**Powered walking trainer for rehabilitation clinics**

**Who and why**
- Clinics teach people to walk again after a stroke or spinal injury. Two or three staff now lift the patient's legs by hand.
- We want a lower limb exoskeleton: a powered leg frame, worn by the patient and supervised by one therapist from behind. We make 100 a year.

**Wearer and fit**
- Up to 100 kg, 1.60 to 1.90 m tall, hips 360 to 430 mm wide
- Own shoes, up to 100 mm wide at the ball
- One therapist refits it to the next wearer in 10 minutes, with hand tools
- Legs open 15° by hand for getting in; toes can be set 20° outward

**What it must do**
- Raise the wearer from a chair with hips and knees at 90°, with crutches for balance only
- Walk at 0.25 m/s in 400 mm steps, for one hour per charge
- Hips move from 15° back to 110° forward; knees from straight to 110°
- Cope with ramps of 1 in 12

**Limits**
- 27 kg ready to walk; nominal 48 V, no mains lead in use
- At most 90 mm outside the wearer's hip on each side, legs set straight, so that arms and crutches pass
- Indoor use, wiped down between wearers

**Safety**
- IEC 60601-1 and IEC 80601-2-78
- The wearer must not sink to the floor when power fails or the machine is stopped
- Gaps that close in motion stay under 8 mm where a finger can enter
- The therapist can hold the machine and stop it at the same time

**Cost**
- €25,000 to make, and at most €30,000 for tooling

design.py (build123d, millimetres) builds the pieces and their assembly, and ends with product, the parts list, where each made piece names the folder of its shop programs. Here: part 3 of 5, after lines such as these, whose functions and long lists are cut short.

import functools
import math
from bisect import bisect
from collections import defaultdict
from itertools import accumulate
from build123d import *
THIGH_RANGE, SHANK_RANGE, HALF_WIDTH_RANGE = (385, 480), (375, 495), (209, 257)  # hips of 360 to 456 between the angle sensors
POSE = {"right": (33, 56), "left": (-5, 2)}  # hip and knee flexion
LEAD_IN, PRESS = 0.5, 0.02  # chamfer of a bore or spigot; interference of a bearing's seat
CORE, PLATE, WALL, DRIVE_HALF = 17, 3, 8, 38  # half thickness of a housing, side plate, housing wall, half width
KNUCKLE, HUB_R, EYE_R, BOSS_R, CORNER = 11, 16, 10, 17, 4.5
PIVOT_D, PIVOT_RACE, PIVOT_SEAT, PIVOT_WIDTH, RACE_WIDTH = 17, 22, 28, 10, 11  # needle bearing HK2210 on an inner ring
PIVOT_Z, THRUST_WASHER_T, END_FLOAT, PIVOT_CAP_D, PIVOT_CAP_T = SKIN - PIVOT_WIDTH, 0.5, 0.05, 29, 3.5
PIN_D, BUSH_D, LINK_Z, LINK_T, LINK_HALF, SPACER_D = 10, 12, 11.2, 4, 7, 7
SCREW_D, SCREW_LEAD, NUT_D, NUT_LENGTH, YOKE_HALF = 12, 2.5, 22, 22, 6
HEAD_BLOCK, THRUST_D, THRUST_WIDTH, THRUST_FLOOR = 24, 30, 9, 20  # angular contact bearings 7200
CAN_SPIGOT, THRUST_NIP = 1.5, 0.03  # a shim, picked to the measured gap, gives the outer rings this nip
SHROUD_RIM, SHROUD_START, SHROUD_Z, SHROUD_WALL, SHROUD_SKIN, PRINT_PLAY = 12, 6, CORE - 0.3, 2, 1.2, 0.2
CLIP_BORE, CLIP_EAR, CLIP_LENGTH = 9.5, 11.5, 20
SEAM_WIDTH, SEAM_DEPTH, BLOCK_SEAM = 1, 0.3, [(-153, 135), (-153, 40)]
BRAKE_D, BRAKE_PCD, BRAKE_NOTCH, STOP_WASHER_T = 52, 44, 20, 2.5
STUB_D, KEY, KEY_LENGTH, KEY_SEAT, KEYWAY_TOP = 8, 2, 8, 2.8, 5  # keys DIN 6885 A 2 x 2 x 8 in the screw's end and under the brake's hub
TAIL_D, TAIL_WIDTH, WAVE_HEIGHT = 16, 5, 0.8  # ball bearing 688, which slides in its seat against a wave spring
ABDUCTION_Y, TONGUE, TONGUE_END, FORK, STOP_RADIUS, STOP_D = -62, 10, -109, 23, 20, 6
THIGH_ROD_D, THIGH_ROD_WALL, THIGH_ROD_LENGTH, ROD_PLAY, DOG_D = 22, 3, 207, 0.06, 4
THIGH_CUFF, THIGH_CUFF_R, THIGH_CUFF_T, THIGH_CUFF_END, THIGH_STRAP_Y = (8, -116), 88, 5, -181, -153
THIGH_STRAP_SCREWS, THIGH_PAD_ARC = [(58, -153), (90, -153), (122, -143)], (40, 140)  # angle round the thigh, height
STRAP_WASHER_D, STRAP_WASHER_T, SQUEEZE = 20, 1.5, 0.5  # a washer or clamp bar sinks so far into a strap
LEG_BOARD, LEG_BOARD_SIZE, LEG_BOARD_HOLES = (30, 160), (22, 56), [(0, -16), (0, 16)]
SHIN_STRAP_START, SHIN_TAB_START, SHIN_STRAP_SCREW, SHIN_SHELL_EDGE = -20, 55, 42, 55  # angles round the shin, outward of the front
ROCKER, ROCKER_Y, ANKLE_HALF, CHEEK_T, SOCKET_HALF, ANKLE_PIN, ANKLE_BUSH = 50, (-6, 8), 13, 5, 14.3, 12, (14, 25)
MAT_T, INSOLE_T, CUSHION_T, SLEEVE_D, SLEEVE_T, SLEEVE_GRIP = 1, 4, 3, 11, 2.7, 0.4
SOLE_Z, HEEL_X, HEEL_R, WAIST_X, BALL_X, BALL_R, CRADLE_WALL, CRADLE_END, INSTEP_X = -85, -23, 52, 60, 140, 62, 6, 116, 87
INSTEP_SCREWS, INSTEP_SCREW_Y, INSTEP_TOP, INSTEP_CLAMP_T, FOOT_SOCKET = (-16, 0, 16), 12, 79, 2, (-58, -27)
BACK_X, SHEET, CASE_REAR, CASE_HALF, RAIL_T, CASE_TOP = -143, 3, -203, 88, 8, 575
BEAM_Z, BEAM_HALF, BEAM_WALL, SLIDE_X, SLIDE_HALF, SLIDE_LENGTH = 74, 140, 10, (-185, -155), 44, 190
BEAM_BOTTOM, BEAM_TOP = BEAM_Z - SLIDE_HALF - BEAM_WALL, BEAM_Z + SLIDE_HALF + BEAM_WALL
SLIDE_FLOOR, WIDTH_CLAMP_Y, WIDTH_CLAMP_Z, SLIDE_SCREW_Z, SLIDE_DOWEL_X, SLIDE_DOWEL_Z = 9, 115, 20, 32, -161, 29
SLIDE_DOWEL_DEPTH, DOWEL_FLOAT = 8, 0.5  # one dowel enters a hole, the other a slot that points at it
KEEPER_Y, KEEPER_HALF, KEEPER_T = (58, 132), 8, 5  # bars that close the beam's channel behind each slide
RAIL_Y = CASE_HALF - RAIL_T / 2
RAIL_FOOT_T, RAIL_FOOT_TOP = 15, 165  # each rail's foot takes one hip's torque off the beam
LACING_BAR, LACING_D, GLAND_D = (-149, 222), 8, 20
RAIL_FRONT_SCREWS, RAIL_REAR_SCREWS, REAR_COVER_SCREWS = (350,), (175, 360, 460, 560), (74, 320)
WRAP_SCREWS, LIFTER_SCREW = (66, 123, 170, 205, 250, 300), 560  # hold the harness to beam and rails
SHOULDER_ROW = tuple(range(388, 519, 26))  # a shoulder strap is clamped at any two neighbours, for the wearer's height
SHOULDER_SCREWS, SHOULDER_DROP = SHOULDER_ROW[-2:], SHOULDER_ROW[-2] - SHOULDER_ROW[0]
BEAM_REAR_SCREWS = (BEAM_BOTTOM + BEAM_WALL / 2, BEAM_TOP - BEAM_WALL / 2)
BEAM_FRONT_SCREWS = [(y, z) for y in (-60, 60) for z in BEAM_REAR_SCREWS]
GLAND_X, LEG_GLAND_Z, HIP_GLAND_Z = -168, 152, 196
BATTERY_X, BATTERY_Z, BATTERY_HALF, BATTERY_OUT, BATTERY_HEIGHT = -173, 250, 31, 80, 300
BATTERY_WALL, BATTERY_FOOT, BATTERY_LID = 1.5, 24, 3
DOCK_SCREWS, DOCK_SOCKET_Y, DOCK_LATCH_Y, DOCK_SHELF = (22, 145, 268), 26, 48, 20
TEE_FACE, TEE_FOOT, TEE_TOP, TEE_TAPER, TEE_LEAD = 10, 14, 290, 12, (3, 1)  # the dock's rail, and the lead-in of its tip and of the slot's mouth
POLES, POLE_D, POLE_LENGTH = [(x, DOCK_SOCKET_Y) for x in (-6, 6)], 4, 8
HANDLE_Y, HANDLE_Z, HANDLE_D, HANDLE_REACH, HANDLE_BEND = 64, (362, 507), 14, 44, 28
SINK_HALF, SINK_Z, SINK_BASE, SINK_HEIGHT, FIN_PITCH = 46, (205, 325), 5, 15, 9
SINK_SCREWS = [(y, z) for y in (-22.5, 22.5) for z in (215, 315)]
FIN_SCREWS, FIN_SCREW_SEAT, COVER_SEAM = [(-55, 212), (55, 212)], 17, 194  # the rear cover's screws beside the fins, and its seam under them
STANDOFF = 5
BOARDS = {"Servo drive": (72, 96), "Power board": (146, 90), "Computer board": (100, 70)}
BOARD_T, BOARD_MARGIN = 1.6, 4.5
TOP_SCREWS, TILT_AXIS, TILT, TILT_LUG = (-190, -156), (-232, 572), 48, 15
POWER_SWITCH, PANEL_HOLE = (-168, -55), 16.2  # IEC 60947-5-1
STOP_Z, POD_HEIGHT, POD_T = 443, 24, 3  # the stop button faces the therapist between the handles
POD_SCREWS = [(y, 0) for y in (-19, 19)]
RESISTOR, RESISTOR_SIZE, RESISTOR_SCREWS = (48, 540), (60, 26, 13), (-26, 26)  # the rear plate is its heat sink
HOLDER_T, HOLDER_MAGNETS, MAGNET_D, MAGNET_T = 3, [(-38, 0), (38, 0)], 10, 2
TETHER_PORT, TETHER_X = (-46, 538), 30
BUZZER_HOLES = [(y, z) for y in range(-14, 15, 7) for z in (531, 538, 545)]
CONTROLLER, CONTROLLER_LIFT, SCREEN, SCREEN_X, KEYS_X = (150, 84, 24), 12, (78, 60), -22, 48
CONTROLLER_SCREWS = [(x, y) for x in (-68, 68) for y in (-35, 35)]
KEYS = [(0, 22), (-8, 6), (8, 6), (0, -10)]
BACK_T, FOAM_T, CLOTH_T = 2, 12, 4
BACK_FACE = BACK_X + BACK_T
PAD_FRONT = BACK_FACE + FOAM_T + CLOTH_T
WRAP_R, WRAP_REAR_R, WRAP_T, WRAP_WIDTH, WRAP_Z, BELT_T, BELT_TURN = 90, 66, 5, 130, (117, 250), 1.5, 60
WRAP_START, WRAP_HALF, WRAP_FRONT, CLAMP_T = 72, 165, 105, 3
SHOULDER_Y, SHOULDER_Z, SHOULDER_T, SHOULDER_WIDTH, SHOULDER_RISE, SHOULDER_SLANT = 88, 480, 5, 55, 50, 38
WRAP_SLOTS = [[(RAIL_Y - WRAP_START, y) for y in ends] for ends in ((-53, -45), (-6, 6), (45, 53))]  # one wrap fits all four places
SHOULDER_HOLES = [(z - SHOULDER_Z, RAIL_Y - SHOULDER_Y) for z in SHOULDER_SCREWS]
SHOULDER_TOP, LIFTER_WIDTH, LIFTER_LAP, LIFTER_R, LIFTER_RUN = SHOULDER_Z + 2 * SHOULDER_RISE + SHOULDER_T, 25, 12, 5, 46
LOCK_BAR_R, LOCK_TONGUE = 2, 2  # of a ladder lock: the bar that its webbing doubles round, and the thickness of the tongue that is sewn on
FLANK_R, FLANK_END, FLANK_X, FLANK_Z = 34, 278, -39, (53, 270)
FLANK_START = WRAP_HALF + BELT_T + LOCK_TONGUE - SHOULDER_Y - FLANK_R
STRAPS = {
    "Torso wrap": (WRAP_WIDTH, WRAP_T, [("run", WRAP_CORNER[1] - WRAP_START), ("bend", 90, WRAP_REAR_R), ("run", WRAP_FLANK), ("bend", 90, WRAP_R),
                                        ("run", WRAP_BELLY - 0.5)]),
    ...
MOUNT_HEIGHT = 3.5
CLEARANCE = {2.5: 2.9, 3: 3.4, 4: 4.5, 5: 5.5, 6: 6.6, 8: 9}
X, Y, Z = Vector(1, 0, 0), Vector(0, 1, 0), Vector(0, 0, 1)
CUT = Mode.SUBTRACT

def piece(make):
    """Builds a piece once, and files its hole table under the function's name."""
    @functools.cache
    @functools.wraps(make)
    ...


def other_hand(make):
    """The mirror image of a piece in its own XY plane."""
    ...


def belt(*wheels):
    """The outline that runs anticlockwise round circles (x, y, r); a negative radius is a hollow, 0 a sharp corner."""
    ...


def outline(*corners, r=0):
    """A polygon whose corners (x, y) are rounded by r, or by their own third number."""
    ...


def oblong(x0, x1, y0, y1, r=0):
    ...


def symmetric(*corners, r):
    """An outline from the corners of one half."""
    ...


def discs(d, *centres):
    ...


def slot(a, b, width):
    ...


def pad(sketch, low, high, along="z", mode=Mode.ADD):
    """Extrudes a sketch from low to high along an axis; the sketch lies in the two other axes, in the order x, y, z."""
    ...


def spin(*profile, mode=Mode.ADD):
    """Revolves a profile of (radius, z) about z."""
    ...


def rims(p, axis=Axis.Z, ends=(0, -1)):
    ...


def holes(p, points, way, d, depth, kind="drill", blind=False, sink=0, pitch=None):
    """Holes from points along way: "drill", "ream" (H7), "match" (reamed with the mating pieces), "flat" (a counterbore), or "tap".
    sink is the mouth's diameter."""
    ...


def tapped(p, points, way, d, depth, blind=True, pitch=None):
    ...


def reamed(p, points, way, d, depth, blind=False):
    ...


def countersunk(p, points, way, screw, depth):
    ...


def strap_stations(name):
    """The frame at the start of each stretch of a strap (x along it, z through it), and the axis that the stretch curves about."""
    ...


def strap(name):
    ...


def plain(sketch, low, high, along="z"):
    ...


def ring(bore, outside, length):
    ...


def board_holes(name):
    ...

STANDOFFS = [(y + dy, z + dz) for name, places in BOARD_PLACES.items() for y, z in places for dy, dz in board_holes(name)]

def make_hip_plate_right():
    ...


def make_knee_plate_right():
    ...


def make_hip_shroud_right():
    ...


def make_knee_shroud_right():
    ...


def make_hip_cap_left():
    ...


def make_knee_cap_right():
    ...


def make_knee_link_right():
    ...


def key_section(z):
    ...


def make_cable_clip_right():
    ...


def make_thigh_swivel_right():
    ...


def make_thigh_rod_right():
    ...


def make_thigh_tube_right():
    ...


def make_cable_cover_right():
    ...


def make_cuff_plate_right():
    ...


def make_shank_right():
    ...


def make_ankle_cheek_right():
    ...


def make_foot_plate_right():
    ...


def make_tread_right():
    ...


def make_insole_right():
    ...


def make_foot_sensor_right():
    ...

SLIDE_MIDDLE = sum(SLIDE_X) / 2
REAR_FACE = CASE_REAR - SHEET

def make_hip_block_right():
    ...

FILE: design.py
@piece
def make_width_slide():
    rear, front = SLIDE_X
    with BuildPart() as p:  # y runs inward from the hip block; the slots' ends stop it on the clamp screws
        pad(oblong(0, SLIDE_LENGTH, 0.05 - SLIDE_HALF, SLIDE_HALF - 0.05, 1), rear + 0.1, front, "x")
        pad(oblong(24, SLIDE_LENGTH - 5, 5 - SLIDE_HALF, SLIDE_HALF - 5, 9), rear, front - SLIDE_FLOOR, "x", CUT)
        pad(outline((100, -9), (138, -9), (138, -32), (SLIDE_LENGTH - 12, -32), (SLIDE_LENGTH - 12, 32), (138, 32), (138, 9), (100, 9), r=8.5),
            rear, front, "x", CUT)
        for z in (-WIDTH_CLAMP_Z, WIDTH_CLAMP_Z):
            pad(slot(*[(half - CORE - WIDTH_CLAMP_Y, z) for half in HALF_WIDTH_RANGE], 8.4), rear, front, "x", CUT)
        pad(slot(*[(SLIDE_DOWEL_X, SLIDE_DOWEL_Z + z) for z in (-DOWEL_FLOAT, DOWEL_FLOAT)], 6), 0, SLIDE_DOWEL_DEPTH, "y", CUT)
        tapped(p, [(SLIDE_MIDDLE, 0, 0)], Y, 8, 17)
        tapped(p, [(SLIDE_MIDDLE, 0, z) for z in (-SLIDE_SCREW_Z, SLIDE_SCREW_Z)], Y, 6, 15)
        reamed(p, [(SLIDE_DOWEL_X, 0, -SLIDE_DOWEL_Z)], Y, 6, SLIDE_DOWEL_DEPTH, blind=True)
    return p.part


@piece
def make_pelvis_beam():
    rear, floor = SLIDE_X
    with BuildPart() as p:
        pad(oblong(-BEAM_HALF, BEAM_HALF, BEAM_BOTTOM, BEAM_TOP, 4), rear, BACK_X, "x")
        pad(oblong(-BEAM_HALF, BEAM_HALF, BEAM_Z - SLIDE_HALF, BEAM_Z + SLIDE_HALF), rear, floor, "x", CUT)
        for side in (-1, 1):
            for y0, y1, half in ((7, 75, 39), (94, 132, 9)):
                pad(oblong(*sorted((side * y0, side * y1)), BEAM_Z - half, BEAM_Z + half, 8.5), floor, BACK_X, "x", CUT)
        for side in (-1, 1):
            tapped(p, [(floor, side * WIDTH_CLAMP_Y, BEAM_Z + z) for z in (-WIDTH_CLAMP_Z, WIDTH_CLAMP_Z)], X, 8, BACK_X - floor, blind=False)
            tapped(p, [(rear, side * y, z) for y in (RAIL_Y, *KEEPER_Y) for z in BEAM_REAR_SCREWS], X, 5, 13)
            tapped(p, [(BACK_X, side * RAIL_Y, WRAP_SCREWS[0])], -X, 5, BACK_X - floor, blind=False)
            tapped(p, [(BACK_X, side * RAIL_Y, WRAP_SCREWS[1])], -X, 5, 12)
        tapped(p, [(BACK_X, y, z) for y, z in BEAM_FRONT_SCREWS], -X, 5, 12)
    return p.part


@piece
def make_slide_keeper():
    with BuildPart() as p:
        pad(oblong(-KEEPER_HALF, KEEPER_HALF, BEAM_BOTTOM - 2, BEAM_TOP + 2, 4), -KEEPER_T, 0, "x")
        pad(discs(CLEARANCE[5], *[(0, z) for z in BEAM_REAR_SCREWS]), -KEEPER_T, 0, "x", CUT)
    return p.part


@piece
def make_spine_rail():
    half, depth = RAIL_T / 2, SLIDE_X[0] - CASE_REAR
    with BuildPart() as p:
        pad(outline((CASE_REAR, BEAM_BOTTOM), (SLIDE_X[0], BEAM_BOTTOM), (SLIDE_X[0], BEAM_TOP + 5, CORNER), (-170, BEAM_TOP + 5, CORNER),
                    (-165, BEAM_TOP), (BACK_X, BEAM_TOP), (BACK_X, CASE_TOP), (CASE_REAR, CASE_TOP)), -half, half, "y")
        pad(oblong(CASE_REAR, SLIDE_X[0], BEAM_BOTTOM, RAIL_FOOT_TOP), -RAIL_FOOT_T / 2, RAIL_FOOT_T / 2, "y")
        for z0, z1 in zip(DOCK_SCREWS, (*DOCK_SCREWS[1:], CASE_TOP - BATTERY_Z - 4)):
            pad(oblong(BATTERY_X - 15, BATTERY_X + 14, BATTERY_Z + z0 + 10, BATTERY_Z + z1 - 10, 8), -half, half, "y", CUT)
        tapped(p, [(BACK_X, 0, z) for z in (*WRAP_SCREWS[2:], *RAIL_FRONT_SCREWS, *SHOULDER_ROW, LIFTER_SCREW)], -X, 5, 13)
        tapped(p, [(CASE_REAR, 0, z) for z in RAIL_REAR_SCREWS + REAR_COVER_SCREWS], X, 5, 11)
        holes(p, [(CASE_REAR, 0, z) for z in BEAM_REAR_SCREWS], X, CLEARANCE[5], depth)
        tapped(p, [(BATTERY_X, half, BATTERY_Z + z) for z in DOCK_SCREWS], -Y, 4, RAIL_T, blind=False)
        tapped(p, [(GLAND_X, half, z) for z in (LEG_GLAND_Z, HIP_GLAND_Z)], -Y, GLAND_D, RAIL_T, blind=False, pitch=1.5)  # glands M20 x 1.5
        holes(p, [(LACING_BAR[0], half, LACING_BAR[1])], -Y, CLEARANCE[4], RAIL_T)
        holes(p, [(BATTERY_X, half, BATTERY_Z - DOCK_SHELF / 2)], -Y, 18, RAIL_T, sink=19)
        holes(p, [(x, half, CASE_TOP - 6) for x in TOP_SCREWS], -Y, CLEARANCE[3], RAIL_T)
    return p.part


@piece
def make_lacing_bar():
    half = CASE_HALF - RAIL_T
    with BuildPart() as p:  # the long leads in the case are taped to it
        pad(discs(LACING_D), -half, half, "y")
        for side in (-1, 1):
            tapped(p, [(0, side * half, 0)], Y * -side, 4, 10)
    return p.part


def cushion_outline(waist):
    """Cut back to waist beside the wraps, and to the neck between the shoulder straps."""
    low, high, neck = WRAP_Z[0] - WRAP_WIDTH / 2 - 2, WRAP_Z[1] + WRAP_WIDTH / 2 + 2, SHOULDER_Y - SHOULDER_WIDTH / 2 - 1.5
    lowest = SHOULDER_Z - SHOULDER_DROP
    flank = [(waist, low), (waist, high), (92, high), (92, lowest - 2)] if waist < 92 else [(waist, low), (waist, lowest + SHOULDER_RISE)]
    return symmetric((86, -26, 14), (136, 5, 14), (136, low), *flank, (neck, flank[-1][1]), (neck, 593, 14), r=6)


def back_screws():
    return BEAM_FRONT_SCREWS + on_rails(*RAIL_FRONT_SCREWS)


def on_rails(*heights):
    return [(y, z) for y in (-RAIL_Y, RAIL_Y) for z in heights]


def resistor_screws():
    return [(RESISTOR[0] + y, RESISTOR[1]) for y in RESISTOR_SCREWS]


@piece
def make_back_plate():
    with BuildPart() as p:
        pad(symmetric((85, -25), (135, 5), (135, 49), (91, 49), (91, 592), r=14), BACK_X, BACK_FACE, "x")
        pad(discs(CLEARANCE[5], *back_screws(), *on_rails(*WRAP_SCREWS, *SHOULDER_ROW, LIFTER_SCREW)), BACK_X, BACK_FACE, "x", CUT)
        pad(oblong(-66, 66, 36, 112, 15), BACK_X, BACK_FACE, "x", CUT)
    return p.part


@piece
def make_back_foam():
    with BuildPart() as p:
        pad(cushion_outline(WRAP_START - 1), BACK_FACE, PAD_FRONT - CLOTH_T, "x")
        pad(discs(11, *back_screws()), BACK_X, PAD_FRONT, "x", CUT)
    return p.part


@piece
def make_back_pad():
    return plain(cushion_outline(92), PAD_FRONT - CLOTH_T, PAD_FRONT, "x")


def clamp_bar(screws):
    with BuildPart() as p:  # its screws pass through the strap and the back plate into the frame
        pad(oblong(-8, 8, screws[0] - 11, screws[-1] + 11, 6), 0, CLAMP_T, "x")
        pad(discs(CLEARANCE[5], *[(0, z) for z in screws]), 0, CLAMP_T, "x", CUT)
    return p.part


@piece
def make_wrap_clamp():
    return clamp_bar(WRAP_SCREWS)


@piece
def make_shoulder_clamp():
    return clamp_bar(SHOULDER_SCREWS)


@piece
def make_rear_plate():
    bolts = on_rails(*RAIL_REAR_SCREWS, *REAR_COVER_SCREWS, *BEAM_REAR_SCREWS)
    with BuildPart() as p:
        pad(oblong(-CASE_HALF - 3, CASE_HALF + 3, BEAM_BOTTOM - 4, CASE_TOP, 4), REAR_FACE, CASE_REAR, "x")
        pad(discs(CLEARANCE[5], *bolts), REAR_FACE, CASE_REAR, "x", CUT)
        pad(discs(CLEARANCE[6], *[(y, z) for y in (-HANDLE_Y, HANDLE_Y) for z in HANDLE_Z]), REAR_FACE, CASE_REAR, "x", CUT)
        pad(oblong(-72, 72, BEAM_BOTTOM + 8, BEAM_TOP, 12), REAR_FACE, CASE_REAR, "x", CUT)  # under the rear cover
        pad(discs(9, TETHER_PORT) + discs(18, (0, STOP_Z)), REAR_FACE, CASE_REAR, "x", CUT)
        pad(discs(CLEARANCE[3], *[(y, STOP_Z) for y, _ in POD_SCREWS]), REAR_FACE, CASE_REAR, "x", CUT)
        pad(discs(3, *BUZZER_HOLES), REAR_FACE, CASE_REAR, "x", CUT)
        holes(p, [(REAR_FACE, y, z) for y, z in STANDOFFS], X, 4.2, SHEET)
        tapped(p, [(REAR_FACE, y, z) for y, z in SINK_SCREWS + FIN_SCREWS + resistor_screws()], X, 3, SHEET, blind=False)
    return p.part


def sink_section():
    fins = [(x, k * FIN_PITCH + y) for k in range(-5, 6) for x, y in ((-SINK_BASE, -1), (-SINK_HEIGHT, -1), (-SINK_HEIGHT, 1), (-SINK_BASE, 1))]
    return [(0, -SINK_HALF), *fins[1:-1], (0, SINK_HALF)]


@piece
def make_heat_sink():
    with BuildPart() as p:
        pad(outline(*sink_section()), *SINK_Z)
        holes(p, [(0, y, z) for y, z in SINK_SCREWS], -X, CLEARANCE[3], SINK_BASE)
    return p.part


REAR_COVER_ROWS = [(-28, 70, 20), (0, 92, 34), (110, 92, 38), (200, 92, 18), (335, 92, 16), (346, 84, 10)]  # height, half width, depth


@piece
def make_rear_cover():
    def facets(wall):
        rows = [(z + wall * ((k == 0) - (k == len(REAR_COVER_ROWS) - 1)), half - wall, depth - wall) for k, (z, half, depth) in enumerate(REAR_COVER_ROWS)]
        return [Pos(0, 0, z) * outline((wall, -half), (wall, half), (-0.4 * depth, half, 3), (-depth, half - 28, 12), (-depth, 28 - half, 12),
                                       (-0.4 * depth, -half, 3)) for z, half, depth in rows]
    bosses = on_rails(*REAR_COVER_SCREWS)
    with BuildPart() as room:
        loft(facets(2.5), ruled=True)
        pad(discs(15, *bosses) + discs(9, *FIN_SCREWS), -40, 5, "x", CUT)
    with BuildPart() as groove:
        pad(oblong(-40, -1, -100, 100), COVER_SEAM, COVER_SEAM + SEAM_WIDTH)
        loft(facets(0.8), ruled=True, mode=CUT)
    with BuildPart() as p:
        loft(facets(0), ruled=True)
        add([room.part, groove.part], mode=CUT)
        pad(discs(6.5, *FIN_SCREWS), -40, -FIN_SCREW_SEAT, "x", CUT)
        pad(discs(CLEARANCE[3], *FIN_SCREWS), -FIN_SCREW_SEAT, 0, "x", CUT)
        pad(oblong(-SINK_HALF - 2, SINK_HALF + 2, SINK_Z[0] - 2, SINK_Z[1] + 2, 2), -40, 0, "x", CUT)
        pad(discs(10.5, *bosses), -40, -4, "x", CUT)
        pad(discs(CLEARANCE[5], *bosses), -4, 0, "x", CUT)
    return p.part


@piece
def make_handle():
    length = HANDLE_Z[1] - HANDLE_Z[0]
    with BuildPart() as p:
        with BuildLine(Plane.XZ):
            FilletPolyline((0, 0), (-HANDLE_REACH, 0), (-HANDLE_REACH, length), (0, length), radius=HANDLE_BEND)
        with BuildSketch(Plane.YZ):
            Circle(HANDLE_D / 2)
        sweep()
        tapped(p, [(0, 0, 0), (0, 0, length)], -X, 6, 12)
    return p.part


@piece
def make_top_cap():
    (x, z), inner = TILT_AXIS, CASE_HALF - RAIL_T
    with BuildPart() as p:
        pad(oblong(REAR_FACE, BACK_X, -CASE_HALF, CASE_HALF, 5), CASE_TOP, CASE_TOP + 6)
        fillet(rims(p, ends=(-1,)), 4)
        for side in (-1, 1):
            pad(oblong(CASE_REAR + 0.3, BACK_X - 0.3, side * (inner - 12), side * inner), CASE_TOP - 11, CASE_TOP)
        pad(belt((x, z, 8), (x - CONTROLLER_LIFT, z - 11, 0), (x + 6, z - 11, 0), (REAR_FACE - 1, CASE_TOP, 0), (-190, CASE_TOP, 0),
                 (-190, CASE_TOP + 6, 0), (REAR_FACE, z + CONTROLLER_LIFT, 0)), -TILT_LUG, TILT_LUG, "y")  # the holder's lug; two corners end the tilt
        pad(discs(5.3, TILT_AXIS), -TILT_LUG, TILT_LUG, "y", CUT)
        pad(discs(2.3, *[(screw, CASE_TOP - 6) for screw in TOP_SCREWS]), -inner, inner, "y", CUT)
        pad(discs(PANEL_HOLE, POWER_SWITCH), CASE_TOP, CASE_TOP + 6, mode=CUT)
    return p.part


@piece
def make_stop_pod():
    with BuildPart() as p:
        pad(belt((*POD_SCREWS[1], 6), (0, 0, 16), (*POD_SCREWS[0], 6), (0, 0, 16)), 0, POD_HEIGHT)
        fillet(rims(p, ends=(-1,)), 3)
        pad(discs(26), 0, POD_HEIGHT - POD_T, mode=CUT)
        pad(discs(PANEL_HOLE), 0, POD_HEIGHT, mode=CUT)
        pad(discs(2.3, *POD_SCREWS), 0, 12, mode=CUT)
    return p.part

@piece
def make_stop_button():
    with BuildPart() as p:
        spin((0, -28), (7.5, -28), (7.5, -14), (8, -14), (8, 0), (10, 0), (10, 3), (6, 3), (6, 10), (15, 10), (15, 20, 5), (0, 20))
    return p.part


@piece
def make_braking_resistor():
    length, width, height = RESISTOR_SIZE
    with BuildPart() as p:
        pad(oblong(-length / 2, length / 2, -width / 2, width / 2), 0, 2)
        pad(oblong(8 - length / 2, length / 2 - 8, -width / 2, width / 2), 2, height)
        pad(discs(CLEARANCE[3], *[(x, 0) for x in RESISTOR_SCREWS]), 0, 2, mode=CUT)
    return p.part


@piece
def make_power_switch():
    with BuildPart() as p:
        spin((0, -28), (7.5, -28), (7.5, -14), (8, -14), (8, 0), (9, 0), (9, 2), (6, 2), (6, 3), (0, 3))
    return p.part


@piece
def make_controller_shell():
    width, height, depth = CONTROLLER
    with BuildPart() as p:
        pad(oblong(-width / 2, width / 2, -height / 2, height / 2, 9), 3, depth)
        fillet(rims(p, ends=(-1,)), 4)
        pad(oblong(2.5 - width / 2, width / 2 - 2.5, 2.5 - height / 2, height / 2 - 2.5, 6.5), 3, depth - 3, mode=CUT)
        pad(discs(8, *CONTROLLER_SCREWS), 3, depth - 3)
        pad(discs(2.3, *CONTROLLER_SCREWS), 3, 15, mode=CUT)
        pad(oblong(SCREEN_X - SCREEN[0] / 2, SCREEN_X + SCREEN[0] / 2, -SCREEN[1] / 2, SCREEN[1] / 2, 2), 3, depth, mode=CUT)
        pad(discs(13.6, *[(KEYS_X + x, y) for x, y in KEYS]), 3, depth, mode=CUT)
        pad(slot((TETHER_X, 0), (TETHER_X, 5.5), 5), -height / 2, 3 - height / 2, "y", CUT)  # grips the tether
    return p.part


@piece
def make_controller_back():
    width, height, _ = CONTROLLER
    with BuildPart() as p:
        pad(oblong(-width / 2, width / 2, -height / 2, height / 2, 9), 0, 3)
        pad(discs(MAGNET_D + 0.2, *HOLDER_MAGNETS), 0, MAGNET_T, mode=CUT)
        pad(discs(CLEARANCE[3], *CONTROLLER_SCREWS), 0, 3, mode=CUT)
    return p.part


@piece
def make_controller_holder():
    end, edge = (size / 2 + 0.25 for size in CONTROLLER[:2])
    with BuildPart() as p:  # the controller lies between its four lips, and a pull of 20 N takes it off the magnets
        pad(oblong(-end - HOLDER_T, end + HOLDER_T, -14, 14) + oblong(-14, 14, -edge - HOLDER_T, edge + HOLDER_T), 0, HOLDER_T + 8)
        pad(oblong(-end, end, -edge, edge), HOLDER_T, HOLDER_T + 8, mode=CUT)
        pad(oblong(-48, 48, -30, 30, 9), 0, HOLDER_T)
        chamfer(rims(p, ends=(-1,)), 1)
        for x in (-TILT_LUG - 6, TILT_LUG + 1):
            pad(belt((0, -CONTROLLER_LIFT, 7), (12, 0, 0), (-12, 0, 0)), x, x + 5, "x")
        pad(discs(5.3, (0, -CONTROLLER_LIFT)), -30, 30, "x", CUT)
        pad(discs(MAGNET_D + 0.2, *HOLDER_MAGNETS), HOLDER_T - MAGNET_T, HOLDER_T, mode=CUT)
    return p.part


@piece
def make_touch_panel():
    front = CONTROLLER[2] - 3
    with BuildPart() as p:
        pad(oblong(-63, 63, -32, 32, 2), front - 5, front)
        pad(oblong(SCREEN_X + 0.5 - SCREEN[0] / 2, SCREEN_X - 0.5 + SCREEN[0] / 2, 0.5 - SCREEN[1] / 2, SCREEN[1] / 2 - 0.5, 2), front, front + 2)
        pad(discs(13, *[(KEYS_X + x, y) for x, y in KEYS]), front, front + 4.5)
        pad(oblong(TETHER_X - 6, TETHER_X + 6, 14, 22), front - 12, front - 5)  # socket
    return p.part


def battery_section(inset, back):
    half, out = BATTERY_HALF - inset, BATTERY_OUT - inset
    return outline((-half, back, 1), (half, back, 1), (half, out - 22, 6), (half - 13, out, 6), (13 - half, out, 6), (-half, out - 22, 6))


def battery_tee(play, lead=0):
    wide, thick = (play + lead * way for way in TEE_LEAD)
    return symmetric((7 + wide, 3), (7 + wide, 7 - thick), (12 + wide, 7 - thick), (12 + wide, TEE_FACE + thick), r=0)


def battery_room(play):
    return battery_section(BATTERY_WALL + play, 4.3 + BATTERY_WALL + play) - oblong(-13.8 - play, 13.8 + play, 0, 11.8 + play, 1)


@piece
def make_battery_shell():
    with BuildPart() as p:  # y points away from the spine; it slides down the dock's tee on to the plug
        pad(battery_section(0, 4.3), BATTERY_FOOT, BATTERY_HEIGHT - BATTERY_LID)
        pad(battery_room(0), 0, BATTERY_HEIGHT, mode=CUT)
        pad(battery_tee(0.3), 0, BATTERY_HEIGHT, mode=CUT)
    return p.part


@piece
def make_battery_foot():
    with BuildPart() as p:
        pad(battery_section(0, 4.3), 0, BATTERY_FOOT)
        pad(battery_section(BATTERY_WALL + 0.2, 12), BATTERY_FOOT, BATTERY_FOOT + 6)
        pad(outline((0, 0), (BATTERY_OUT + 0.5, 0, 22), (BATTERY_OUT + 0.5, 40), (0, 40)), -40, 40, "x", Mode.INTERSECT)
        pad(cell_section(0.2), 10, 40, mode=CUT)
        pad(battery_tee(0.3), 0, BATTERY_FOOT, mode=CUT)
        loft([battery_tee(0.3, 1), Pos(0, 0, TEE_TAPER) * battery_tee(0.3)], ruled=True, mode=CUT)
        pad(oblong(-11.3, 11.3, DOCK_SOCKET_Y - 6.3, DOCK_SOCKET_Y + 6.3), 0, 10, mode=CUT)
        pad(discs(6, (0, DOCK_LATCH_Y)), 0, 8.5, mode=CUT)
    return p.part


@piece
def make_battery_lid():
    with BuildPart() as p:
        pad(battery_section(0, 4.3), -BATTERY_LID, 0)
        chamfer(rims(p, ends=(-1,)), 0.8)
        pad(battery_section(BATTERY_WALL + 0.2, 12), -2 * BATTERY_LID, -BATTERY_LID)
    return p.part


def cell_section(play):
    return outline(*[(side * (x + play), y) for side in (1, -1) for x, y in [(27.8, 14 - play), (27.8, 55), (19, 69 + play)][::side]], r=8)


@piece
def make_cell_pack():
    with BuildPart() as p:  # 28 cells 18650 in four tiers with their fuse and protection board
        pad(cell_section(0), 10, BATTERY_HEIGHT - 2 * BATTERY_LID)
        pad(oblong(-11, 11, DOCK_SOCKET_Y - 6, DOCK_SOCKET_Y + 6), 0, 10)
        pad(discs(POLE_D, *POLES), 0, POLE_LENGTH + 1, mode=CUT)  # the live contacts are sockets, sunk 2 in their housing
        pad(discs(2, (0, DOCK_SOCKET_Y)), 0, POLE_LENGTH + 1, mode=CUT)  # the thermistor's, for the charger
    return p.part


@piece
def make_battery_dock():
    with BuildPart() as p:
        pad(oblong(-21, 21, -DOCK_SHELF, BATTERY_HEIGHT - 8, 4), 0, 4, "y")
        pad(outline((0, 0), (0, -DOCK_SHELF), (58, -DOCK_SHELF, 3), (58, 0, 2)), -17, 17, "x")
        pad(battery_tee(0), TEE_FOOT, TEE_TOP - TEE_TAPER)
        loft([Pos(0, 0, TEE_TOP - TEE_TAPER) * battery_tee(0), Pos(0, 0, TEE_TOP) * battery_tee(0, -1)], ruled=True)
        pad(oblong(-11.25, 11.25, DOCK_SOCKET_Y - 6.25, DOCK_SOCKET_Y + 6.25), -16, 0, mode=CUT)
        pad(oblong(-9, 9, 4, DOCK_SOCKET_Y), -16, 0, mode=CUT)  # open above: the plug drops in with its leads on, and the battery covers them
        pad(oblong(-9, 9, -16, -4, 3), 0, 4, "y", CUT)
        pad(discs(17.6, (0, -DOCK_SHELF / 2)) - discs(14.6, (0, -DOCK_SHELF / 2)), -RAIL_T, 0, "y")  # lines the rail's hole for the leads
        pad(discs(CLEARANCE[5], (0, DOCK_LATCH_Y)), -DOCK_SHELF, 0, mode=CUT)
        countersunk(p, [(0, TEE_FACE, z) for z in DOCK_SCREWS], -Y, 4, TEE_FACE)
    return p.part


@piece
def make_dock_plug():
    with BuildPart() as p:
        pad(oblong(-11, 11, DOCK_SOCKET_Y - 6, DOCK_SOCKET_Y + 6), -16, 0)
        pad(discs(POLE_D, *POLES), 0, POLE_LENGTH)
        chamfer(rims(p, ends=(-1,)), 1)
    return p.part


def board(size, mounts, d):
    with BuildPart() as p:
        pad(oblong(-size[0] / 2, size[0] / 2, -size[1] / 2, size[1] / 2), 0, BOARD_T)
        pad(discs(d, *mounts), 0, BOARD_T, mode=CUT)
    return p.part


@piece
def make_servo_drive():
    return board(BOARDS["Servo drive"], board_holes("Servo drive"), 3.2)


@piece
def make_power_board():
    return board(BOARDS["Power board"], board_holes("Power board"), 3.2)


@piece
def make_computer_board():
    return board(BOARDS["Computer board"], board_holes("Computer board"), 3.2)


@piece
def make_leg_board():
    return board(LEG_BOARD_SIZE, LEG_BOARD_HOLES, 2.7)


@piece
def make_gap_pad():
    return plain(oblong(-30, 30, -10, 10, 2), 0, STANDOFF)  # under a drive's transistors


@piece
def make_friction_washer():
    return ring(5.3, 14, 1)


@piece
def make_d_ring():
    with BuildPart() as p:
        with BuildSketch(Plane.XZ):
            Circle(2)
        sweep(path=belt((4, -15, 4), (8, 0, 19), (4, 15, 4)).wire())
    return p.part


@piece
def make_strap_buckle():
    with BuildPart() as p:
        pad(oblong(-22, 22, -14, 14, 5), 0, 8)
        chamfer(rims(p, ends=(-1,)), 2)
        for x in (-17, 14):
            pad(oblong(x, x + 3, -10, 10), 0, 8, mode=CUT)
        pad(discs(14, (0, -17), (0, 17)), 0, 8, mode=CUT)
    return p.part


@piece
def make_lifter_buckle():
    half, bar = LIFTER_WIDTH / 2 + PRINT_PLAY, BELT_T + LOCK_BAR_R
    with BuildPart() as p:
        pad(outline((-14, 0), (24, 0), (24, LOCK_TONGUE), (7.5, LOCK_TONGUE), (7.5, 2 * bar, 2), (-14, 2 * bar, 2)), -half - 3, half + 3, "y")
        pad(oblong(-14, 5, -half, half), 0, 2 * bar, mode=CUT)
        pad(discs(2 * LOCK_BAR_R, (0, bar)) + oblong(-13, -8, BELT_T, bar + LOCK_BAR_R, 1), -half, half, "y")
    return p.part


@piece
def make_belt_loop():
    with BuildPart() as p:
        with BuildSketch(Plane.XZ):
            Circle(1.5)
        sweep(path=oblong(0, 17, -20.5, 20.5, 2).wire())
    return p.part


@piece
def make_tie_mount():
    with BuildPart() as p:
        pad(oblong(-6, 6, -6, 6, 1.5), 0, 1.2)
        pad(oblong(-4, 4, -2, 2), 0, MOUNT_HEIGHT)
        pad(oblong(-1.6, 1.6, -3, 3), 1.2, MOUNT_HEIGHT - 1, mode=CUT)
    return p.part


@piece
def make_grommet():
    with BuildPart() as p:
        spin((2.5, -2), (6.5, -2), (6.5, 0), (4.5, 0), (4.5, SHEET), (5.2, SHEET), (4.5, SHEET + 2), (2.5, SHEET + 2))
    return p.part


@functools.cache
def gland(bore):
    with BuildPart() as p:
        spin((0, -RAIL_T), (GLAND_D / 2, -RAIL_T), (GLAND_D / 2, 0), (11, 0), (11, 18, 3), (0, 18))
        with BuildSketch(Plane.XY, Plane.XY.offset(7)):
            RegularPolygon(12, 6, major_radius=False)
        extrude(amount=5)
        pad(discs(bore), -RAIL_T, 18, mode=CUT)
    return p.part


# ================================================================ bought bearings, bushes, buffers and fittings
def make_thrust_bearing_outer():
    return ring(16.1, THRUST_D, THRUST_WIDTH)


def make_thrust_bearing_inner():
    return ring(10, 16, THRUST_WIDTH)


def make_thrust_shim():
    return ring(22, THRUST_D - 0.1, THRUST_FLOOR - 2 * THRUST_WIDTH - CAN_SPIGOT + THRUST_NIP)


def make_pivot_bearing_outer():
    return ring(PIVOT_RACE + 0.04, PIVOT_SEAT, PIVOT_WIDTH)


def make_pivot_bearing_inner():
    return ring(PIVOT_D, PIVOT_RACE, RACE_WIDTH)


def make_thrust_washer():
    return ring(PIVOT_RACE + 0.2, 2 * HUB_R, THRUST_WASHER_T)


@functools.cache
def raceway(bore, outside, ball, mode):
    """A ring of the tail bearing with its row of balls, or with their groove"""
    with BuildPart() as p:
        add(ring(bore, outside, TAIL_WIDTH))
        with Locations((0, 0, TAIL_WIDTH / 2)):
            Torus((STUB_D + TAIL_D) / 4, ball / 2, mode=mode)
    return p.part


def make_tail_bearing_outer():
    return raceway(13.2, TAIL_D, 2.44, CUT)


def make_tail_bearing_inner():
    return raceway(STUB_D, 10.6, 2.4, Mode.ADD)


def make_wave_washer():
    return ring(12.5, TAIL_D - 0.2, WAVE_HEIGHT + 0.04)  # drawn flat at its working height


def make_shaft_key():
    return plain(key_section(0), KEY_SEAT, KEY_SEAT + KEY, "x")


def make_ankle_bush():
    return ring(ANKLE_PIN + 0.04, ANKLE_BUSH[0] + 2 * PRESS, ANKLE_BUSH[1])


def make_cushion_sleeve():
    return ring(CLEARANCE[6], SLEEVE_D, SLEEVE_T)


def make_strap_washer():
    return ring(5.3, STRAP_WASHER_D, STRAP_WASHER_T)


def make_holder_magnet():
    return plain(discs(MAGNET_D), 0, MAGNET_T)


def make_link_bush():
    return ring(PIN_D + 0.04, BUSH_D + 2 * PRESS, LINK_T)


def make_hinge_bush():
    return ring(PIN_D + 0.04, BUSH_D + 2 * PRESS, 2 * TONGUE)


def make_upper_buffer():
    return ring(15, 21, 19)


def make_lower_buffer():
    return ring(SCREW_D - 0.4, 20, 4)


def make_stop_washer():
    return ring(4.3, 20, STOP_WASHER_T)


def make_board_spacer():
    return ring(2.7, 5, 1)


def make_rotor():
    return ring(30, 38, 16)


def make_encoder_disc():
    return ring(5.96, 15, 5)


def make_sensor_magnet():
    return plain(discs(6), 0, 3)


def make_standoff():
    return ring(3, 4.2, SHEET + STANDOFF)


def make_button_nut():
    return ring(16, 20, 4)


def make_leg_gland():
    return gland(CLIP_BORE)


def make_hip_gland():
    return gland(7.8)


# ================================================================ textiles
BAND_HOLES = {  # angle from the band's start, place across it, diameter; a band fits either leg
    "Thigh strap": [(360 - angle, across, CLEARANCE[5]) for angle, y in THIGH_STRAP_SCREWS for across in {y - THIGH_STRAP_Y, THIGH_STRAP_Y - y}],
    "Thigh pad": [(THIGH_PAD_ARC[1] - angle, across, 11) for angle, y in THIGH_STRAP_SCREWS for across in {y - THIGH_STRAP_Y, THIGH_STRAP_Y - y}],
    "Shin strap": [(360 + SHIN_STRAP_START - SHIN_STRAP_SCREW, 0, CLEARANCE[5])],
    "Shin tab": [(SHIN_TAB_START - SHIN_STRAP_SCREW, 0, CLEARANCE[5])],
}


def pierced_band(name):
    (_, axis, _), = strap_stations(name)
    with BuildPart() as p:
        add(strap(name))
        for angle, across, d in BAND_HOLES[name]:
            extrude(discs(d, (0, across)).rotate(axis, angle), amount=STRAPS[name][1] + 1, both=True, mode=CUT)
    return p.part


@piece
def make_torso_wrap():
    with BuildPart() as p:
        add(strap("Torso wrap"))
        for ends in WRAP_SLOTS:
            pad(slot(*ends, CLEARANCE[5]), 0, WRAP_T, mode=CUT)
    return p.part


@piece
def make_torso_belt():
    return strap("Torso belt")


@piece
def make_chest_strap():
    return strap("Chest strap")


@piece
def make_chest_tail():
    return strap("Chest tail")


@piece
def make_flank_strap():
    return strap("Flank strap")


@piece
def make_d_ring_tab():
    return strap("D ring tab")


@piece
def make_belt_loop_tab():
    return strap("Belt loop tab")


@piece
def make_thigh_strap():
    return pierced_band("Thigh strap")


@piece
def make_thigh_pad():
    return pierced_band("Thigh pad")


@piece
def make_lifter_strap():
    with BuildPart() as p:
        add(strap("Lifter strap"))
        pad(discs(CLEARANCE[5], (LIFTER_LAP, 0)), 0, BELT_T, mode=CUT)
    return p.part


@piece
def make_thigh_tab():
    return strap("Thigh tab")


@piece
def make_shin_strap():
    return pierced_band("Shin strap")


@piece
def make_shin_tab():
    return pierced_band("Shin tab")


@piece
def make_shin_pad():
    return strap("Shin pad")


@piece
def make_shoulder_strap_right():
    radius, fall = FLANK_R + SHOULDER_T / 2, 1 / math.tan(math.radians(SHOULDER_SLANT))
    pitch = math.tau * radius * fall
    with BuildPart() as p:
        add(strap("Shoulder strap"))
        split(bisect_by=Plane.XZ.offset(-FLANK_START), keep=Keep.TOP)
        section = p.faces().sort_by(Axis.Y)[-1]
        ribs = Plane(section.center() - Z * radius, x_dir=Z, z_dir=-X)
        sweep(section, ribs * Edge.make_helix(pitch, pitch / 4, radius), is_frenet=True)
        extrude(p.faces().filter_by(GeomType.PLANE).sort_by(Axis.Y)[-1], 3 * SHOULDER_WIDTH, dir=Vector(-fall, 0, -1).normalized())
        split(bisect_by=Plane.YZ.offset(FLANK_END - SHOULDER_Z), keep=Keep.TOP)
        pad(discs(CLEARANCE[5], *SHOULDER_HOLES), 0, SHOULDER_T, mode=CUT)
    return p.part


@piece
def make_shoulder_strap_left():
    with BuildPart() as p:
        add(make_shoulder_strap_right())
        mirror(about=Plane.XZ, mode=Mode.REPLACE)
    return p.part


@piece
def make_instep_strap():
    with BuildPart() as p:
        add(strap("Instep strap"))
        pad(discs(CLEARANCE[4], *[(INSTEP_SCREW_Y - 2, y) for y in INSTEP_SCREWS]), 0, 3, mode=CUT)
        pad(discs(CLEARANCE[5], (0, BALL_R + 3)), INSTEP_TOP - 3, INSTEP_TOP, "x", CUT)
    return p.part


# ================================================================ pieces of the other hand
@piece
def make_hip_plate_left():
    return other_hand(make_hip_plate_right)


@piece
def make_knee_plate_left():
    return other_hand(make_knee_plate_right)


@piece
def make_hip_cap_right():
    return other_hand(make_hip_cap_left)


@piece
def make_knee_cap_left():
    return other_hand(make_knee_cap_right)


@piece
def make_hip_shroud_left():
    return other_hand(make_hip_shroud_right)


@piece
def make_knee_shroud_left():
    return other_hand(make_knee_shroud_right)


@piece
def make_knee_link_left():
    return other_hand(make_knee_link_right)


@piece
def make_cable_clip_left():
    return other_hand(make_cable_clip_right)


@piece
def make_thigh_swivel_left():
    return other_hand(make_thigh_swivel_right)


@piece
def make_thigh_rod_left():
    return other_hand(make_thigh_rod_right)


@piece
def make_thigh_tube_left():
    return other_hand(make_thigh_tube_right)


@piece
def make_cable_cover_left():
    return other_hand(make_cable_cover_right)


@piece
def make_cuff_plate_left():
    return other_hand(make_cuff_plate_right)


@piece
def make_shank_left():
    return other_hand(make_shank_right)


@piece
def make_ankle_cheek_left():
    return other_hand(make_ankle_cheek_right)


@piece
def make_foot_plate_left():
    return other_hand(make_foot_plate_right)


@piece
def make_tread_left():
    return other_hand(make_tread_right)


@piece
def make_insole_left():
    return other_hand(make_insole_right)


@piece
def make_foot_sensor_left():
    return other_hand(make_foot_sensor_right)


@piece
def make_hip_block_left():
    return other_hand(make_hip_block_right)


# ================================================================ standard parts
@functools.cache
def standard(name):
    """A screw, nut, pin or insert by its standard's name."""
    norm, size = name.split()
    d, length = [float(n) for n in (size.lstrip("M") + "x0").split("x")[:2]]
    r, key = d / 2, None
    tip = [(0, -length), (0.8 * r, -length), (r, 0.2 * r - length)]
    with BuildPart() as p:
        if norm == "ISO4762":
            head = {2.5: 4.5, 3: 5.5, 4: 7, 5: 8.5, 6: 10, 8: 13}[d] / 2
            spin(*tip, (r, 0), (head, 0), (head, 0.9 * d), (head - 0.1 * d, d), (0, d))
            key = (0.8 * d, d, 0.55 * d)
        elif norm == "ISO7380":
            head = {3: 5.7, 4: 7.6, 5: 9.5, 6: 10.5}[d] / 2
            spin(*tip, (r, 0), (head, 0), (head, 0.08 * d), (0.8 * head, 0.35 * d), (0.42 * d, 0.55 * d), (0, 0.55 * d))
            key = (0.62 * d, 0.55 * d, 0.35 * d)
        elif norm == "ISO10642":
            spin(*tip, (r, -0.62 * d), (1.12 * d, 0), (0, 0))
            key = (0.62 * d, 0, 0.4 * d)
        elif norm == "TAPPING":
            spin((0, -length), (0.3, -length), (r, 0.8 * d - length), (r, 0), (2.75, 0), (2.75, 1.4), (1.8, 2.4), (0, 2.4))
            key = (2, 2.4, 1.3)
        elif norm == "ISO4026":
            spin(*tip, (r, 0), (0, 0))
            key = (r, 0, r)
        elif norm == "ISO4028":
            spin((0, -length), (DOG_D / 2, -length), (DOG_D / 2, 2 - length), (r, 2 - length), (r, 0), (0, 0))
            key = (r, 0, 2)
        elif norm == "DIN653":
            spin(*tip, (r, 0), (2 * d, 0), (2 * d, 4, 0.5), (0, 4))
        elif norm == "ISO2338":
            spin((0, 0), (0.8 * r, 0), (r, 0.2 * r), (r, length - 0.2 * r), (0.8 * r, length), (0, length))
        elif norm == "INSERT":
            spin((r, 0), (r, -length), (r + 0.5, -length), (r + 0.5, 0))
        else:
            with BuildSketch():
                RegularPolygon(math.ceil(1.6 * d) / 2, 6, major_radius=False)
                Circle(r, mode=CUT)
            extrude(amount=r if norm == "ISO4035" else 4.7)
            if norm == "ISO7040":
                spin((r, 4.7), (3.75, 4.7), (3.2, 6.2), (r, 6.2))
        if key:
            with BuildSketch(Plane.XY.offset(key[1])):
                RegularPolygon(key[0] / 2, 6, major_radius=False)
            extrude(amount=-key[2], mode=CUT)
    return p.part


# ================================================================ where everything goes, and in what order
PLACES, BODIES, STANDARD = defaultdict(list), defaultdict(list, torso=[]), {}
JOINS, JOINTS, STOPS, LOOPS, COUPLES, FOLLOWERS, SPRINGS, MOTORS = [], [], [], [], [], [], [], []
FRAMES, UNITS = {}, {}  # by (side, name), for the wiring
KINDS = {"ISO4762": "Cap screw", "ISO7380": "Button screw", "ISO10642": "Countersunk screw", "TAPPING": "Tapping screw", "ISO4026": "Set screw",
         "ISO4028": "Dog screw", "DIN653": "Thumb screw", "ISO2338": "Dowel pin", "INSERT": "Insert",
         "ISO4035": "Thin nut", "ISO7040": "Lock nut"}
SIDES = {"right": 1, "left": -1}  # the way out, along a leg's z
OTHER = {"right": "left", "left": "right"}
UPRIGHT = Rot(-90, 0, 0)  # stands a turned piece along a leg's y


def point(frame, *xyz):
    return tuple(round(v, 3) for v in (frame * Pos(*xyz)).position)


def heading(frame, way):
    return tuple(round(v, 6) for v in (frame * Pos(way)).position - frame.position)


class Bench:
    """A sub-assembly: the copies that are put together on it, step by step."""

    def __init__(self, name, frame, body):
        self.name, self.frame, self.body, self.steps = name, frame, body, []

    def copy(self, name, place, body=None):
        PLACES[name].append(self.frame * place)
        BODIES[body or self.body].append(copy := f"{name}-{len(PLACES[name])}")
        return copy

    def step(self, copies, way=None, travel=40, **words):
        if isinstance(way, list):
            words["path"] = [heading(self.frame, move) for move in way]
        elif way is not None:
            words.update({"from": heading(self.frame, way), "travel": travel})
        self.steps.append({"put": copies, **words})
        return copies

    def put(self, name, place=Pos(), way=None, travel=40, body=None, join=(), **words):
        copy = self.copy(name, place, body)
        JOINS.extend([copy, other, join[0]] for other in join[1:])
        return self.step([copy], way, travel, **words)[0]

    def unit(self, parts, way=None, travel=40):
        """The parts (name, place, body) of one bought unit."""
        return self.step([self.copy(*part) for part in parts], way, travel)

    def fasten(self, part, points, way, body=None, join=()):
        """Standard parts at points, their heads toward way, which is where they come from. Threads in metal get medium threadlocker."""
        norm, size = part.split()
        STANDARD[name := f"{KINDS[norm]} {size}"] = part
        copies = [self.copy(name, Plane(at, z_dir=way).location, body) for at in points]
        JOINS.extend([copy, other, join[0]] for copy in copies for other in join[1:])
        return self.step(copies, way, float((size + "x15").split("x")[1]) + 25)

    def pin_strap(self, screw, face):
        """A wide washer and its screw on a strap; z of face points away from the cloth."""
        way = Vector(heading(face, Z))
        self.put("Strap washer", face * Pos(0, 0, -SQUEEZE), way, 10)
        self.fasten(screw, [point(face, 0, 0, STRAP_WASHER_T - SQUEEZE)], way)

    def tie_mount(self, key, on, at, along, way):
        place = Plane(at, x_dir=along, z_dir=way).location
        FRAMES[key], UNITS[key] = self.frame * place, self.put("Tie mount", place, way, 8, join=("glue", on))

    def aside(self, name, body=None, place=Pos()):
        return Bench(f"{self.name} {name}", self.frame * place, body or self.body)

    def mount(self, other, way=None, travel=60):
        self.steps.append({"group": other.name, "steps": other.steps})
        self.step(["@" + other.name], way, travel)


def joint(name, kind, on, moves, frame, at, axis, span=None, stops=(), **words):
    JOINTS.append({"name": name, "type": kind, "on": on, "moves": moves, "at": point(frame, *at), "axis": heading(frame, axis),
                   **({"range": [round(end, 2) for end in span]} if span else {}), **words})
    STOPS.extend({"joint": name, "at": round(end, 2), "between": pair} for end, pair in zip(span or (), stops) if pair)


def raised(side):
    """The hip lifts the foot off the floor before the leg is set longer or the ankle is moved by hand."""
    return {f"{side} hip": 70 - POSE[side][0]}
